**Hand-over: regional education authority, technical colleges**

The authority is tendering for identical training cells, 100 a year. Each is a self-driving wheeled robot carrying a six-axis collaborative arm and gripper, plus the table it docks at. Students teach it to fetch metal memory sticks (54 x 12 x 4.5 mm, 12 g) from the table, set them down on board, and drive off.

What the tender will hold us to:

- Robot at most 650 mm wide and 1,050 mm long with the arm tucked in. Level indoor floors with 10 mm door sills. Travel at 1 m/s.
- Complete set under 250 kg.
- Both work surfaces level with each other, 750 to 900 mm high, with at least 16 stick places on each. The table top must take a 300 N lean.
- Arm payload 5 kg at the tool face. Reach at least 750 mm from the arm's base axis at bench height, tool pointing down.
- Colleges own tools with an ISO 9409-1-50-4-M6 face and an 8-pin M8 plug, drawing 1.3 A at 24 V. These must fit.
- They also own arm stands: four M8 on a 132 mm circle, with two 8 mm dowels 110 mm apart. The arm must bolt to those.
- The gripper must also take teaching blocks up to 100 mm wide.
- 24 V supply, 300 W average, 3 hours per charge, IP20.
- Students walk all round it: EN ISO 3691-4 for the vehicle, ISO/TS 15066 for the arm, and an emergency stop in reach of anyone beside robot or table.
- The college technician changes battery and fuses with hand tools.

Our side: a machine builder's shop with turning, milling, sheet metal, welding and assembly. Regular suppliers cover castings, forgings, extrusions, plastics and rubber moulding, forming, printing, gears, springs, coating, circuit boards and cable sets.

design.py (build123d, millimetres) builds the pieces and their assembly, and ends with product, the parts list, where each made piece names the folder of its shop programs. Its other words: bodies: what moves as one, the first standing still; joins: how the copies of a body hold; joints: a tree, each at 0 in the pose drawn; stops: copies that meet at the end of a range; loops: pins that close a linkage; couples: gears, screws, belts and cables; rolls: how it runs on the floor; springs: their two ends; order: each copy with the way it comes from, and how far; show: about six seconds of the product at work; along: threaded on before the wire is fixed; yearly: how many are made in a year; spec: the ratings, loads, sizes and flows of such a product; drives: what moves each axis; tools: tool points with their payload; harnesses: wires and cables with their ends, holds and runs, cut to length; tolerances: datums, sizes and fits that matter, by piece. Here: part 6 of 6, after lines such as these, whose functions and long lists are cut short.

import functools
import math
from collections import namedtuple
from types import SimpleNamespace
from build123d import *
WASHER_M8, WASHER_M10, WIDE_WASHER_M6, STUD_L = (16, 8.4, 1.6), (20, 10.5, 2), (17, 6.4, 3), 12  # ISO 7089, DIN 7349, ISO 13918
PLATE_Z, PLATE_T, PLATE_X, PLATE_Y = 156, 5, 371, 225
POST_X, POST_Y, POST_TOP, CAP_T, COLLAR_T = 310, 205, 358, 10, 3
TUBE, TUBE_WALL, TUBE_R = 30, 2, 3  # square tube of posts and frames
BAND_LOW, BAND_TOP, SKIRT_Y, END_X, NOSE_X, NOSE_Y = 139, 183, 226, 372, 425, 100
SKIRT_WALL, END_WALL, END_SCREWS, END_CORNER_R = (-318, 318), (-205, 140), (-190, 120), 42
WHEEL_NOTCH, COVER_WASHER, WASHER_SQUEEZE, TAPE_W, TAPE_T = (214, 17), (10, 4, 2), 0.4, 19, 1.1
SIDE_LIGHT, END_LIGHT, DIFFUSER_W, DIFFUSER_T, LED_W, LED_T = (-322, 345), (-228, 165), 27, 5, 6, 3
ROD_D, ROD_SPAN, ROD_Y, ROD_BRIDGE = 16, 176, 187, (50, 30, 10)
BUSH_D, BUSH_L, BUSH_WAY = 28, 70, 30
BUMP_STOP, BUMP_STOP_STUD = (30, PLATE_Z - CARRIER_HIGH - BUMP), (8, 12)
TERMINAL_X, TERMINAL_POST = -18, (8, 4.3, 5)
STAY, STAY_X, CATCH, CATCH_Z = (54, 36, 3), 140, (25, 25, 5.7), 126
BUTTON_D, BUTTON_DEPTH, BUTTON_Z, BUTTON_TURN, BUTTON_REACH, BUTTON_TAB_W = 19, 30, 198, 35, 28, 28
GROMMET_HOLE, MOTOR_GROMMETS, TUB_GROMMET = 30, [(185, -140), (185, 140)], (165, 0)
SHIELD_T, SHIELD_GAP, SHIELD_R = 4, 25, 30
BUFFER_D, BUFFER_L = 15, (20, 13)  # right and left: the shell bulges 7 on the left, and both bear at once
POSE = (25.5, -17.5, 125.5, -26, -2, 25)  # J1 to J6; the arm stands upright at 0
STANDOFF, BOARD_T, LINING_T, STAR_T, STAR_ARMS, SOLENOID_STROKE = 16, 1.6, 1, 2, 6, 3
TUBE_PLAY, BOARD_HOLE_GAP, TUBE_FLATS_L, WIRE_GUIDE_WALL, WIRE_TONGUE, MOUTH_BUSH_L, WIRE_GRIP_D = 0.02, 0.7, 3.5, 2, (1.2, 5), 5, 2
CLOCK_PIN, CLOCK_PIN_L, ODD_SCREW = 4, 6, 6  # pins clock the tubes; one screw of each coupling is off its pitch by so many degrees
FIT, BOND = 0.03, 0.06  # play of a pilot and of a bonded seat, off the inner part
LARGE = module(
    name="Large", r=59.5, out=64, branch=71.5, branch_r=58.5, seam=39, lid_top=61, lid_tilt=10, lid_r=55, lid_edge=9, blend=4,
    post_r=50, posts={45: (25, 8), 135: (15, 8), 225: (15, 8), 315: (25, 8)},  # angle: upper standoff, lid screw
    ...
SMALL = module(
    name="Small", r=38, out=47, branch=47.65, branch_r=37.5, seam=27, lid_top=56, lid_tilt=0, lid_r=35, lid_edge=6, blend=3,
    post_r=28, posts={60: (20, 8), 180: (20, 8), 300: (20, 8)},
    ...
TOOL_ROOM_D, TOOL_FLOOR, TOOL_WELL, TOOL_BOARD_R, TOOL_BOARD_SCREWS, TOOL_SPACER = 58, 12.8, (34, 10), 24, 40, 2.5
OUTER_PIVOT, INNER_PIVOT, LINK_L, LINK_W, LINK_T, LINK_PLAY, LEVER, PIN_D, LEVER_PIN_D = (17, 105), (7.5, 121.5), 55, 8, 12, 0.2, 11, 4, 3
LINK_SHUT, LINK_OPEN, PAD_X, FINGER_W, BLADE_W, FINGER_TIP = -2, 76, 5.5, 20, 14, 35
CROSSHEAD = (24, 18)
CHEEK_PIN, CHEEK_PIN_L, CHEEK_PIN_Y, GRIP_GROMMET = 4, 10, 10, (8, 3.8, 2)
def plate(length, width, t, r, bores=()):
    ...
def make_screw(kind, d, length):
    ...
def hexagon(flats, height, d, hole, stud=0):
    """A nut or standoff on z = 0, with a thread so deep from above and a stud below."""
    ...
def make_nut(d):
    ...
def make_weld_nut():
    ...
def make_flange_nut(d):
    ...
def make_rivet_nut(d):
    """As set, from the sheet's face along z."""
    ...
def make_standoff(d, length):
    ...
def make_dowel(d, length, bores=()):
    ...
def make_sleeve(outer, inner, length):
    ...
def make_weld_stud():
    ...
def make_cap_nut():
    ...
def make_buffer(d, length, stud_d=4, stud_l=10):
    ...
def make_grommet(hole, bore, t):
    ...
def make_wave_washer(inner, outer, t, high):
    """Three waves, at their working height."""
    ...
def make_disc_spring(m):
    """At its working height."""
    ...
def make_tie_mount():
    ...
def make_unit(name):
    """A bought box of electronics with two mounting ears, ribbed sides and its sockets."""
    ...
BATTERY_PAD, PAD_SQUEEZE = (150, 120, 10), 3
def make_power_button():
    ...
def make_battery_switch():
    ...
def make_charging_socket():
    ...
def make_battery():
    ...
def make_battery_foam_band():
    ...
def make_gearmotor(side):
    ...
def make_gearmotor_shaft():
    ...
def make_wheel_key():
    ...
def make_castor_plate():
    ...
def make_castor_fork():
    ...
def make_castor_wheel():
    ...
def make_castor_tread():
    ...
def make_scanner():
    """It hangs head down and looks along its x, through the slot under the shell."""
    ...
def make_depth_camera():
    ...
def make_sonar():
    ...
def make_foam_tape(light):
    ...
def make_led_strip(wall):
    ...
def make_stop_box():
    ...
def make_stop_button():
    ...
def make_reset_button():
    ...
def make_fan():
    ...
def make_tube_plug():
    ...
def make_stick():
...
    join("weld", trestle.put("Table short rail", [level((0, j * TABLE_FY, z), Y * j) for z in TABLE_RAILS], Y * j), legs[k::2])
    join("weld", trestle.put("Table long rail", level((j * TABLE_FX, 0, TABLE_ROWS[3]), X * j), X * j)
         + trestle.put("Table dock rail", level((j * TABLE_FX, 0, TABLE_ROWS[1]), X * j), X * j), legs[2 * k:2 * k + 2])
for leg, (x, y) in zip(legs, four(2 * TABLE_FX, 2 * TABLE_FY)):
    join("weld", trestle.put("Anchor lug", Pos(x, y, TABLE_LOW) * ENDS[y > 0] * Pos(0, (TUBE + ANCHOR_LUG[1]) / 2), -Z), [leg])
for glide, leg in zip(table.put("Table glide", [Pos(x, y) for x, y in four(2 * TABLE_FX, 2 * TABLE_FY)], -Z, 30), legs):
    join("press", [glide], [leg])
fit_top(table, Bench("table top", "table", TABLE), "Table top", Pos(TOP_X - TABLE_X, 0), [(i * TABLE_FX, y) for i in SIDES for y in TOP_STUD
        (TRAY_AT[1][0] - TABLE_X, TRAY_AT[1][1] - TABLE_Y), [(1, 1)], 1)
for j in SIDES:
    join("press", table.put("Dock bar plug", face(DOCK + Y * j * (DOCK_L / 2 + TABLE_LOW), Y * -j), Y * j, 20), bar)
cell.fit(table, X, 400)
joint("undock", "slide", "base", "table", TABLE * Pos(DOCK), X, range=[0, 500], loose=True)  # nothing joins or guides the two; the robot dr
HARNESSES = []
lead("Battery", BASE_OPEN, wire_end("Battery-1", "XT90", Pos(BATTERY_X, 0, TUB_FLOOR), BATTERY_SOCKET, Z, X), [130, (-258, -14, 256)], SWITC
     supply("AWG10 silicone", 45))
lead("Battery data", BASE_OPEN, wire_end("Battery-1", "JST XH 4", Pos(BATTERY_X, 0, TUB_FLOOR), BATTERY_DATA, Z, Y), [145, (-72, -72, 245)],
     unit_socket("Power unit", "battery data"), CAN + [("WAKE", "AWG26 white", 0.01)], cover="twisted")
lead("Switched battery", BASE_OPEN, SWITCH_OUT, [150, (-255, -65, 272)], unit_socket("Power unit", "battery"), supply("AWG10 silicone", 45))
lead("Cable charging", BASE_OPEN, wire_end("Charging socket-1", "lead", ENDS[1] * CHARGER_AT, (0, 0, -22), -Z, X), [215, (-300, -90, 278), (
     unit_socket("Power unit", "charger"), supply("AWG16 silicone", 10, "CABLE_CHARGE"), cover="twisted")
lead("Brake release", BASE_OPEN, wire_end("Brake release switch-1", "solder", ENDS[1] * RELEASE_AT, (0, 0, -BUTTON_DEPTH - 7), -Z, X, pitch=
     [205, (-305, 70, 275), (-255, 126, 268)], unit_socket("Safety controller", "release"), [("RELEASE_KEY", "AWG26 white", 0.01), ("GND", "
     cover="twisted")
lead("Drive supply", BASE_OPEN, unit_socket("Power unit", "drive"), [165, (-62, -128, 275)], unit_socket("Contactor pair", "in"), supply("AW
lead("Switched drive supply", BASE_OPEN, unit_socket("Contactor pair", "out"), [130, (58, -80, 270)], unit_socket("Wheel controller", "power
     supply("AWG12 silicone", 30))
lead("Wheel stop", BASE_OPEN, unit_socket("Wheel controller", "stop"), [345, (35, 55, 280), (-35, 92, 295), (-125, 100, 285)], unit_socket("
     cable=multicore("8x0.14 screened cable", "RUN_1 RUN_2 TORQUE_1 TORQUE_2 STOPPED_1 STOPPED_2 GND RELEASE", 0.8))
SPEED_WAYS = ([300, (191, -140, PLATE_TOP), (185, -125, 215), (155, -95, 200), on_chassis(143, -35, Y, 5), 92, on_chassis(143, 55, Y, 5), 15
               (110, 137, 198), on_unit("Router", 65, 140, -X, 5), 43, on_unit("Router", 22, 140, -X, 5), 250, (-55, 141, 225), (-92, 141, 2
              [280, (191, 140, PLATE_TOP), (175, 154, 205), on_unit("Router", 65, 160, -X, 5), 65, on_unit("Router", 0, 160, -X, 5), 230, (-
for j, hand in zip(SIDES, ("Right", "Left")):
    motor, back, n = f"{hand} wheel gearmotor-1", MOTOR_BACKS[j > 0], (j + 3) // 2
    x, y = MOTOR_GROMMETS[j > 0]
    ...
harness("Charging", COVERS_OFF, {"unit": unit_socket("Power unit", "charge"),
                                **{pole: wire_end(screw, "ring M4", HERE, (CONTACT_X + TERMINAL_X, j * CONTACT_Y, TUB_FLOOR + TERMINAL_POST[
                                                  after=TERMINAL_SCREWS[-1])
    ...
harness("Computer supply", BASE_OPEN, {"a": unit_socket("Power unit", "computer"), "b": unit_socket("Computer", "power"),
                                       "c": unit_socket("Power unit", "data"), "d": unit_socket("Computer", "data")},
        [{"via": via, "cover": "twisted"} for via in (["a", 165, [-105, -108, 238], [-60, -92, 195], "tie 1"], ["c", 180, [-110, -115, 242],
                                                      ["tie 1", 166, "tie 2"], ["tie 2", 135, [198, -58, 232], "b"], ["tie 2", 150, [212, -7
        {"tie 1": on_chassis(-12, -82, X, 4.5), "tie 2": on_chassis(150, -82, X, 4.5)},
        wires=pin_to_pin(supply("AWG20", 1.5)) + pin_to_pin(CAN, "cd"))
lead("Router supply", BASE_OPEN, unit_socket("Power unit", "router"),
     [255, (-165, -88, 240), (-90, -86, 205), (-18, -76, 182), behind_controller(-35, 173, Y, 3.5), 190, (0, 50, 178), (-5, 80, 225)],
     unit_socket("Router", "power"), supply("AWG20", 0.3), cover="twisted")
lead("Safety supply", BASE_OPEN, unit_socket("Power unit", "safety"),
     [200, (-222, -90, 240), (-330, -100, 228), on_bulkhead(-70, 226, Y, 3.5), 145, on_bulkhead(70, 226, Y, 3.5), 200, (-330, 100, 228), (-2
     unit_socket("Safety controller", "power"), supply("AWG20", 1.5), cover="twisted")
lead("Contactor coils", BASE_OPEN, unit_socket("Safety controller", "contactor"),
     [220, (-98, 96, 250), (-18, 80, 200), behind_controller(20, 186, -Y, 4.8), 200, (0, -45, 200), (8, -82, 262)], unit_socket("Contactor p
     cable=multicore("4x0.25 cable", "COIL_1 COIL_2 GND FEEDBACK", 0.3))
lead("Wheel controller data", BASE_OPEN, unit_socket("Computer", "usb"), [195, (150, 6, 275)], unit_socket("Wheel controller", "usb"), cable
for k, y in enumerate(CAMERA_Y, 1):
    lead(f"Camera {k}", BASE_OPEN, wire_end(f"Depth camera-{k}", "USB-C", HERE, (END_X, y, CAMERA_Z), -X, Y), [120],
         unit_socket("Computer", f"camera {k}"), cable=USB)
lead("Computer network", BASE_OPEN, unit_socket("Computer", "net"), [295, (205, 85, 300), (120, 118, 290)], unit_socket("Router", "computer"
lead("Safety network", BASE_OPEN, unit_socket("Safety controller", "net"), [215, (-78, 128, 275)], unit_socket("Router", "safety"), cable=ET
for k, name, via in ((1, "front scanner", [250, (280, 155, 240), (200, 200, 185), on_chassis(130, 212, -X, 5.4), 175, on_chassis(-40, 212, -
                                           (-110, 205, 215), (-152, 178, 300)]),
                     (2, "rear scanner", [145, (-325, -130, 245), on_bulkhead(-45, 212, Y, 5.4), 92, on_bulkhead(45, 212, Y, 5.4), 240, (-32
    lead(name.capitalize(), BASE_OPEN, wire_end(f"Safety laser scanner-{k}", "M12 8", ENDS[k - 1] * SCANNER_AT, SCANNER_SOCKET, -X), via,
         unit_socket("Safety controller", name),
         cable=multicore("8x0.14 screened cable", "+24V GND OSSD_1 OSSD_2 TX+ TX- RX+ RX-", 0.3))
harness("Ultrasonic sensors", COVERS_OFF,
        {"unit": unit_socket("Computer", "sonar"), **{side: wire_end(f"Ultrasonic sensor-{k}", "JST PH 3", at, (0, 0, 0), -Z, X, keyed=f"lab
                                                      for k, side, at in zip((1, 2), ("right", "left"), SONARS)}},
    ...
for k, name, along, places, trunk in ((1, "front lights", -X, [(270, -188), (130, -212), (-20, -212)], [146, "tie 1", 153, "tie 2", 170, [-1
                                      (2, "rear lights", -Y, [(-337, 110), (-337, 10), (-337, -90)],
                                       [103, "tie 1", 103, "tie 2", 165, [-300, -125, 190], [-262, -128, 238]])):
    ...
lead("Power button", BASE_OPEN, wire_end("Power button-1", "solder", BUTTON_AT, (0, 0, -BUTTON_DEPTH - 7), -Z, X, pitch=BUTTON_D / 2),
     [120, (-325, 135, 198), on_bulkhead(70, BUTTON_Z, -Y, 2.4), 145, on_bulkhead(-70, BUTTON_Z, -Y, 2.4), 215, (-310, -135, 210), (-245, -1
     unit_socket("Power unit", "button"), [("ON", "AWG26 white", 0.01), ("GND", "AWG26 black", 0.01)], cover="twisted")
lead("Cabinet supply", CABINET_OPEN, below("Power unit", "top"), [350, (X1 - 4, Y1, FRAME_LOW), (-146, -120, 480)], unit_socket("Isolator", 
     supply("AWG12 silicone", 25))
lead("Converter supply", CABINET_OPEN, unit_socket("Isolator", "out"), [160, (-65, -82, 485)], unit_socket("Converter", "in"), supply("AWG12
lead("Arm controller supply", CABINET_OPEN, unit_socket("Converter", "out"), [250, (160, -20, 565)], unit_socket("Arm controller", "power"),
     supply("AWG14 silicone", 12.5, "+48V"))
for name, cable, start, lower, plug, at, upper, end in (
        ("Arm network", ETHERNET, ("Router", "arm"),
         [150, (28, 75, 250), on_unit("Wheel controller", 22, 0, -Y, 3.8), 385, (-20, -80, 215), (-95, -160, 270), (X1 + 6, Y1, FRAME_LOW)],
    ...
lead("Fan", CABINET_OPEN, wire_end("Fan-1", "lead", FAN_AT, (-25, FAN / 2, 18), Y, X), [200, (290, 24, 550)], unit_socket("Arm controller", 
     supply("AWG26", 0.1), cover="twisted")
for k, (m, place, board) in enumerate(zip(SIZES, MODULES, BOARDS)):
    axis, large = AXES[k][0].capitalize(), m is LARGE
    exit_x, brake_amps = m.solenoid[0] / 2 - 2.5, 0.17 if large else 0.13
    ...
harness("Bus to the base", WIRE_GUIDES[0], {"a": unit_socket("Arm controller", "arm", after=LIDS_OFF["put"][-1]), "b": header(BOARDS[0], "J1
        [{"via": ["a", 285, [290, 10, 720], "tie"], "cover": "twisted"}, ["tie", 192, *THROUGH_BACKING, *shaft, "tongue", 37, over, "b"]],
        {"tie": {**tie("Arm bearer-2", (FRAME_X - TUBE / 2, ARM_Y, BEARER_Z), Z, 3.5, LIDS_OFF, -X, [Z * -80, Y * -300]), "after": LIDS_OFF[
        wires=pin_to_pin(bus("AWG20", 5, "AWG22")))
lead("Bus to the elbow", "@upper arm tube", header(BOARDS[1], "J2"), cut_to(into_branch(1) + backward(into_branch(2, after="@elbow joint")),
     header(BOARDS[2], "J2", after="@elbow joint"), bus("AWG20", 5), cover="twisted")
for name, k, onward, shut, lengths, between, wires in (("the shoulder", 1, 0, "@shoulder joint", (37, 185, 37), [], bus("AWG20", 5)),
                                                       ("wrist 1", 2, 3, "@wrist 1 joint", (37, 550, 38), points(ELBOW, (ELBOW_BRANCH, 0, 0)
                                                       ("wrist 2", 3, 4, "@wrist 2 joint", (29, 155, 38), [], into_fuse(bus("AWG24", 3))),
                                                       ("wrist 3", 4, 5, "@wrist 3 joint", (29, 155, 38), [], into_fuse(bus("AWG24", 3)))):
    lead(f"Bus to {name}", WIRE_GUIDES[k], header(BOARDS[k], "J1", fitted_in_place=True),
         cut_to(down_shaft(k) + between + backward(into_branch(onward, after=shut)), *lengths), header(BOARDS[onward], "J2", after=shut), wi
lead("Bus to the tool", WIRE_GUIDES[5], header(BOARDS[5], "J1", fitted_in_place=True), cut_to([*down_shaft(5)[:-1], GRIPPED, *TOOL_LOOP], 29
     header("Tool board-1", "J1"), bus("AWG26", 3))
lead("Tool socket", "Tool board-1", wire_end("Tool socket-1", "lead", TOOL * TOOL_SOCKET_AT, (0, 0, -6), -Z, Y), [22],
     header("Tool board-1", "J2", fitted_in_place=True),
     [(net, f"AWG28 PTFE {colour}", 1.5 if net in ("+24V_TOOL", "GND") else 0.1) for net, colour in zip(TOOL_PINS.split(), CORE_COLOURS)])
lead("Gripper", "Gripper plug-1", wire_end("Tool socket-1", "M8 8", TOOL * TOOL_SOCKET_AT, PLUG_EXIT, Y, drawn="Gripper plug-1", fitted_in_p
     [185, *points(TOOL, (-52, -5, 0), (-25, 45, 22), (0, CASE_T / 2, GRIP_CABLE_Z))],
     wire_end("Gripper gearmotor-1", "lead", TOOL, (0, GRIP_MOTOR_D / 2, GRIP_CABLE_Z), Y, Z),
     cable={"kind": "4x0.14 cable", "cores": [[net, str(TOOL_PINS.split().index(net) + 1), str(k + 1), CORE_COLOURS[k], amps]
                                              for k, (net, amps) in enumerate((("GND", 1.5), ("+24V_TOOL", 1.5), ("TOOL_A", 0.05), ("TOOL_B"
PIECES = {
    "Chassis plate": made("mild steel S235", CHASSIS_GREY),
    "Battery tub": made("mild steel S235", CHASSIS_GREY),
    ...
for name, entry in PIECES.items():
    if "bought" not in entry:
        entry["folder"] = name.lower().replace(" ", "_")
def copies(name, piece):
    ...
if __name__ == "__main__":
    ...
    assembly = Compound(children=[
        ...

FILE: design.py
        *copies("Small seal carrier", make_small_seal_carrier()),  # Small seal carrier
        *copies("Large friction washer", make_large_friction_washer()),  # Large friction washer
        *copies("Small friction washer", make_small_friction_washer()),  # Small friction washer
        *copies("Brake pin guide", make_brake_pin_guide()),  # Brake pin guide
        *copies("Small brake pin guide", make_small_brake_pin_guide()),  # Small brake pin guide
        *copies("Large wire guide", make_large_wire_guide()),  # Large wire guide
        *copies("Small wire guide", make_small_wire_guide()),  # Small wire guide
        *copies("Large brake star", make_large_brake_star()),  # Large brake star
        *copies("Small brake star", make_small_brake_star()),  # Small brake star
        *copies("Large drive board", make_large_drive_board()),  # Large drive board
        *copies("Small drive board", make_small_drive_board()),  # Small drive board
        *copies("Large slide ring", make_large_slide_ring()),  # Large slide ring
        *copies("Small slide ring", make_small_slide_ring()),  # Small slide ring
        *copies("Large seal band", make_large_seal_band()),  # Large seal band
        *copies("Small seal band", make_small_seal_band()),  # Small seal band
        *copies("Gripper bracket", make_gripper_bracket()),  # Gripper bracket
        *copies("Gripper case", make_gripper_case()),  # Gripper case
        *copies("Gripper cover", make_gripper_cover()),  # Gripper cover
        *copies("Inner link", make_inner_link()),  # Inner link
        *copies("Outer link", make_outer_link()),  # Outer link
        *copies("Finger", make_finger()),  # Finger
        *copies("Finger pad", make_finger_pad()),  # Finger pad
        *copies("Crosshead", make_crosshead()),  # Crosshead
        *copies("Castor plate", make_castor_plate()),  # Castor plate
        *copies("Castor fork", make_castor_fork()),  # Castor fork
        *copies("Castor wheel", make_castor_wheel()),  # Castor wheel
        *copies("Castor tread", make_castor_tread()),  # Castor tread
        *copies("Right wheel gearmotor", make_gearmotor(-1)),  # Right wheel gearmotor
        *copies("Left wheel gearmotor", make_gearmotor(1)),  # Left wheel gearmotor
        *copies("Right wheel gearmotor shaft", make_gearmotor_shaft()),  # Right wheel gearmotor shaft
        *copies("Left wheel gearmotor shaft", make_gearmotor_shaft()),  # Left wheel gearmotor shaft
        *copies("Wheel key", make_wheel_key()),  # Wheel key
        *copies("Guide bush", make_sleeve(BUSH_D - FIT, ROD_D + 0.04, BUSH_L)),  # Guide bush
        *copies("Bump stop", make_buffer(*BUMP_STOP, *BUMP_STOP_STUD)),  # Bump stop
        *copies("Battery", make_battery()),  # Battery
        *copies("Safety laser scanner", make_scanner()),  # Safety laser scanner
        *copies("Depth camera", make_depth_camera()),  # Depth camera
        *copies("Ultrasonic sensor", make_sonar()),  # Ultrasonic sensor
        *copies("Power unit", make_unit("Power unit")),  # Power unit
        *copies("Safety controller", make_unit("Safety controller")),  # Safety controller
        *copies("Contactor pair", make_unit("Contactor pair")),  # Contactor pair
        *copies("Router", make_unit("Router")),  # Router
        *copies("Wheel controller", make_unit("Wheel controller")),  # Wheel controller
        *copies("Computer", make_unit("Computer")),  # Computer
        *copies("Arm controller", make_unit("Arm controller")),  # Arm controller
        *copies("Converter", make_unit("Converter")),  # Converter
        *copies("Isolator", make_unit("Isolator")),  # Isolator
        *copies("Fan", make_fan()),  # Fan
        *copies("Emergency stop box", make_stop_box()),  # Emergency stop box
        *copies("Emergency stop button", make_stop_button()),  # Emergency stop button
        *copies("Reset button", make_reset_button()),  # Reset button
        *copies("Cable grommet", make_grommet(GROMMET_HOLE, 24, PLATE_T)),  # Cable grommet
        *copies("Gripper grommet", make_grommet(*GRIP_GROMMET)),  # Gripper grommet
        *copies("Tie mount", make_tie_mount()),  # Tie mount
        *copies("Foam pad", plate(*BATTERY_PAD, 5)),  # Foam pad
        *copies("Battery foam band", make_battery_foam_band()),  # Battery foam band
        *copies("Rubber washer", make_sleeve(*COVER_WASHER)),  # Rubber washer
        *copies("Side foam tape", make_foam_tape(SIDE_LIGHT)),  # Side foam tape
        *copies("End foam tape", make_foam_tape(END_LIGHT)),  # End foam tape
        *copies("Skirt spacer", make_sleeve(10, 4.3, SKIRT_Y - POST_Y - TUBE / 2)),  # Skirt spacer
        *copies("Board spacer", make_sleeve(6, 3.2, TOOL_SPACER)),  # Board spacer
        *copies("Weld stud", make_weld_stud()),  # Weld stud
        *copies("Rivet nut M4", make_rivet_nut(4)),  # Rivet nut M4
        *copies("Rivet nut M5", make_rivet_nut(5)),  # Rivet nut M5
        *copies("Rivet nut M8", make_rivet_nut(8)),  # Rivet nut M8
        *copies("Nut M4", make_nut(4)),  # Nut M4
        *copies("Cap nut M8", make_cap_nut()),  # Cap nut M8
        *copies("Weld nut M8", make_weld_nut()),  # Weld nut M8
        *copies("Flange nut M6", make_flange_nut(6)),  # Flange nut M6
        *copies("Flange nut M8", make_flange_nut(8)),  # Flange nut M8
        *copies("Washer M10", make_sleeve(*WASHER_M10)),  # Washer M10
        *copies("Washer M8", make_sleeve(*WASHER_M8)),  # Washer M8
        *copies("Wide washer M6", make_sleeve(*WIDE_WASHER_M6)),  # Wide washer M6
        *copies("Terminal post", make_sleeve(*TERMINAL_POST)),  # Terminal post
        *copies("Power button", make_power_button()),  # Power button
        *copies("Power button nut", hexagon(22, 3, BUTTON_D, 3)),  # Power button nut
        *copies("Battery switch", make_battery_switch()),  # Battery switch
        *copies("Brake release switch", make_power_button()),  # Brake release switch
        *copies("Charging socket", make_charging_socket()),  # Charging socket
        *copies("Panel nut M19", hexagon(22, 3, BUTTON_D, 3)),  # Panel nut M19
        *copies("Cover catch", plate(*CATCH, 1)),  # Cover catch
        *copies("Dock bar plug", make_tube_plug()),  # Dock bar plug
        *copies("Foot dowel", make_dowel(8, 24)),  # Foot dowel
        *copies("Tool dowel", make_dowel(6, 10)),  # Tool dowel
        *copies("Tube pin", make_dowel(CLOCK_PIN, CLOCK_PIN_L)),  # Tube pin
        *copies("Flange dowel", make_dowel(CLOCK_PIN, FLANGE_PIN_L)),  # Flange dowel
        *copies("Cheek dowel", make_dowel(CHEEK_PIN, CHEEK_PIN_L, CHEEK_PIN_PULL)),  # Cheek dowel
        *copies("Pivot pin", make_dowel(PIN_D, 24)),  # Pivot pin
        *copies("Knuckle pin", make_dowel(PIN_D, FINGER_W)),  # Knuckle pin
        *copies("Lever pin", make_dowel(LEVER_PIN_D, CROSSHEAD[1])),  # Lever pin
        *copies("Standoff M3x15", make_standoff(3, 15)),  # Standoff M3x15
        *copies("Standoff M3x16", make_standoff(3, STANDOFF)),  # Standoff M3x16
        *copies("Standoff M3x20", make_standoff(3, 20)),  # Standoff M3x20
        *copies("Standoff M3x25", make_standoff(3, 25)),  # Standoff M3x25
        *copies("Standoff M4x25", make_standoff(4, SHIELD_GAP)),  # Standoff M4x25
        *copies("Table glide", make_tube_plug()),  # Table glide
        *copies("Dock buffer", make_buffer(BUFFER_D, BUFFER_L[1])),  # Dock buffer
        *copies("Long dock buffer", make_buffer(BUFFER_D, BUFFER_L[0])),  # Long dock buffer
        *copies("Stick", make_stick()),  # Stick
        *copies("Large flexspline", make_flexspline(LARGE)),  # Large flexspline
        *copies("Small flexspline", make_flexspline(SMALL)),  # Small flexspline
        *copies("Large circular spline", make_circular_spline(LARGE)),  # Large circular spline
        *copies("Small circular spline", make_circular_spline(SMALL)),  # Small circular spline
        *copies("Large wave generator", make_wave_generator(LARGE)),  # Large wave generator
        *copies("Small wave generator", make_wave_generator(SMALL)),  # Small wave generator
        *copies("Large stator", make_stator(LARGE)),  # Large stator
        *copies("Small stator", make_stator(SMALL)),  # Small stator
        *copies("Large rotor", make_rotor(LARGE)),  # Large rotor
        *copies("Small rotor", make_rotor(SMALL)),  # Small rotor
        *copies("Large bearing inner ring", make_inner_ring(LARGE)),  # Large bearing inner ring
        *copies("Small bearing inner ring", make_inner_ring(SMALL)),  # Small bearing inner ring
        *copies("Large bearing outer ring", make_outer_ring(LARGE)),  # Large bearing outer ring
        *copies("Small bearing outer ring", make_outer_ring(SMALL)),  # Small bearing outer ring
        *copies("Large bearing O-ring", make_o_ring(LARGE)),  # Large bearing O-ring
        *copies("Small bearing O-ring", make_o_ring(SMALL)),  # Small bearing O-ring
        *copies("Large mouth bush", make_mouth_bush(LARGE, LARGE.mouth_d)),  # Large mouth bush
        *copies("Small mouth bush", make_mouth_bush(SMALL, SMALL.mouth_d)),  # Small mouth bush
        *copies("Wire grip", make_mouth_bush(SMALL, WIRE_GRIP_D)),  # Wire grip
        *copies("Large preload washer", make_wave_washer(*LARGE.preload)),  # Large preload washer
        *copies("Small preload washer", make_wave_washer(*SMALL.preload)),  # Small preload washer
        *copies("Large shaft seal", make_shaft_seal(LARGE)),  # Large shaft seal
        *copies("Small shaft seal", make_shaft_seal(SMALL)),  # Small shaft seal
        *copies("Large brake spring", make_disc_spring(LARGE)),  # Large brake spring
        *copies("Small brake spring", make_disc_spring(SMALL)),  # Small brake spring
        *copies("Large circlip", make_circlip(LARGE)),  # Large circlip
        *copies("Small circlip", make_circlip(SMALL)),  # Small circlip
        *copies("Large motor encoder ring", make_motor_encoder_ring(LARGE)),  # Large motor encoder ring
        *copies("Small motor encoder ring", make_motor_encoder_ring(SMALL)),  # Small motor encoder ring

        *copies("Large output encoder ring", make_output_encoder_ring(LARGE)),  # Large output encoder ring
        *copies("Small output encoder ring", make_output_encoder_ring(SMALL)),  # Small output encoder ring
        *copies("Large brake solenoid", make_solenoid(LARGE)),  # Large brake solenoid
        *copies("Large brake pin", make_brake_pin(LARGE)),  # Large brake pin
        *copies("Brake solenoid", make_solenoid(SMALL)),  # Brake solenoid
        *copies("Brake pin", make_brake_pin(SMALL)),  # Brake pin
        *copies("Gripper gearmotor", make_gripper_motor()),  # Gripper gearmotor
        *copies("Gripper lead screw", make_gripper_screw()),  # Gripper lead screw
        *copies("Tool socket", make_tool_socket()),  # Tool socket
        *copies("Gripper plug", make_gripper_plug()),  # Gripper plug
        *copies("Side LED strip", make_led_strip(SKIRT_WALL)),  # Side LED strip
        *copies("End LED strip", make_led_strip(END_WALL)),  # End LED strip
        *copies("Button screw M3x8, nylon patch", make_screw("Button", 3, 8)),  # Button screw M3x8, nylon patch
        *copies("Button screw M3x10, nylon patch", make_screw("Button", 3, 10)),  # Button screw M3x10, nylon patch
        *copies("Button screw M4x6, thread lock", make_screw("Button", 4, 6)),  # Button screw M4x6, thread lock
        *copies("Button screw M4x8, nylon patch", make_screw("Button", 4, 8)),  # Button screw M4x8, nylon patch
        *copies("Button screw M4x10, nylon patch", make_screw("Button", 4, 10)),  # Button screw M4x10, nylon patch
        *copies("Button screw M4x12, nylon patch", make_screw("Button", 4, 12)),  # Button screw M4x12, nylon patch
        *copies("Button screw M4x14, nylon patch", make_screw("Button", 4, 14)),  # Button screw M4x14, nylon patch
        *copies("Button screw M4x20, nylon patch", make_screw("Button", 4, 20)),  # Button screw M4x20, nylon patch
        *copies("Button screw M4x30, nylon patch", make_screw("Button", 4, 30)),  # Button screw M4x30, nylon patch
        *copies("Button screw M5x10, thread lock", make_screw("Button", 5, 10)),  # Button screw M5x10, thread lock
        *copies("Button screw M6x16, thread lock", make_screw("Button", 6, 16)),  # Button screw M6x16, thread lock
        *copies("Button screw M8x16, thread lock", make_screw("Button", 8, 16)),  # Button screw M8x16, thread lock
        *copies("Button screw M8x40, thread lock", make_screw("Button", 8, 40)),  # Button screw M8x40, thread lock
        *copies("Cap screw M2x5, thread lock", make_screw("Cap", 2, 5)),  # Cap screw M2x5, thread lock
        *copies("Cap screw M2x12, thread lock", make_screw("Cap", 2, 12)),  # Cap screw M2x12, thread lock
        *copies("Cap screw M3x8, nylon patch", make_screw("Cap", 3, 8)),  # Cap screw M3x8, nylon patch
        *copies("Cap screw M3x10, thread lock", make_screw("Cap", 3, 10)),  # Cap screw M3x10, thread lock
        *copies("Cap screw M3x12, thread lock", make_screw("Cap", 3, 12)),  # Cap screw M3x12, thread lock
        *copies("Cap screw M3x16, thread lock", make_screw("Cap", 3, 16)),  # Cap screw M3x16, thread lock
        *copies("Cap screw M3x20, thread lock", make_screw("Cap", 3, 20)),  # Cap screw M3x20, thread lock
        *copies("Cap screw M4x10, thread lock", make_screw("Cap", 4, 10)),  # Cap screw M4x10, thread lock
        *copies("Cap screw M4x16, thread lock", make_screw("Cap", 4, 16)),  # Cap screw M4x16, thread lock
        *copies("Cap screw M4x30, thread lock", make_screw("Cap", 4, 30)),  # Cap screw M4x30, thread lock
        *copies("Cap screw M5x12, thread lock", make_screw("Cap", 5, 12)),  # Cap screw M5x12, thread lock
        *copies("Cap screw M6x14, thread lock", make_screw("Cap", 6, 14)),  # Cap screw M6x14, thread lock
        *copies("Cap screw M6x30, thread lock", make_screw("Cap", 6, 30)),  # Cap screw M6x30, thread lock
        *copies("Cap screw M8x25, thread lock", make_screw("Cap", 8, 25)),  # Cap screw M8x25, thread lock
        *copies("Cap screw M10x20, thread lock", make_screw("Cap", 10, 20)),  # Cap screw M10x20, thread lock
        *copies("Countersunk screw M3x10, thread lock", make_screw("Countersunk", 3, 10)),  # Countersunk screw M3x10, thread lock
        *copies("Countersunk screw M4x12, thread lock", make_screw("Countersunk", 4, 12)),  # Countersunk screw M4x12, thread lock
        *copies("Tapping screw 3.5x16", make_screw("Tapping", 3.5, 16)),  # Tapping screw 3.5x16
    ])

ARM_JOINTS = [axis[0] for axis in AXES]


def arm(*turns):
    return {name: turn - drawn for name, turn, drawn in zip(ARM_JOINTS, turns, POSE)}


def over_pocket(shoulder, elbow):
    """The stick hangs upright over a pocket of the deck's tray."""
    return arm(194.77, shoulder, elbow, 109.39 - shoulder - elbow, 5.01, 193.92)


product = {
    "name": "Mobile manipulator robot: wheeled base with a six-axis collaborative arm and gripper",
    "yearly": 100,
    "pieces": PIECES,
    "bodies": BODIES,
    "joins": JOINS,
    "joints": JOINTS,
    "stops": STOPS,
    "loops": LOOPS,
    "couples": COUPLES,
    "springs": SPRINGS,
    "rolls": {"along": [1, 0, 0], "wheels": WHEELS},
    "drives": DRIVES + [{"joint": "gripper", "by": grip_motor, "rated": 0.3, "peak": 0.5, "speed": 4800}],
    "tools": [{"on": "Tool flange-1", "at": spot(TOOL, 0, 0, 0), "payload_kg": 5}],
    "harnesses": HARNESSES,
    "tolerances": {f"{m.name} {piece}": {"features": [{"at": [0, 0, m.board + BOARD_T / 2], "d": d, "size": size}]}  # the wire tube's journal
                   for m in (LARGE, SMALL) for piece, d, size in (("wire tube", m.tube_neck, "h6"), ("wire guide", m.tube_neck + FIT, "H7"))},
    "order": cell.steps,
    "show": [  # played faster than the arm controller lets the tool move
        {"move": arm(100, -12, 85, -35, 55, 110), "seconds": 1.2},
        {"move": over_pocket(-0.18, 98), "seconds": 1.2},
        {"move": over_pocket(3.61, 109.6), "seconds": 0.7},
        {"move": {**over_pocket(3.61, 109.6), "gripper": 1200, "held stick": 7.8}, "seconds": 0.4},
        {"move": {**over_pocket(1.87, 105.98), "gripper": 1200, "held stick": 42.8}, "seconds": 0.4},
        {"move": {**over_pocket(1.87, 105.98), "gripper": 4200, "held stick": 42.8, "roll": -450, "undock": 450}, "seconds": 2},
    ],
    "spec": {"grams": 189000, "volts": 24, "watts": 300, "ip": 20, "run_hours": 3, "mates": [["Tool flange-1", "PCD 50"], ["Arm foot-1", "PCD 132"]]},
}
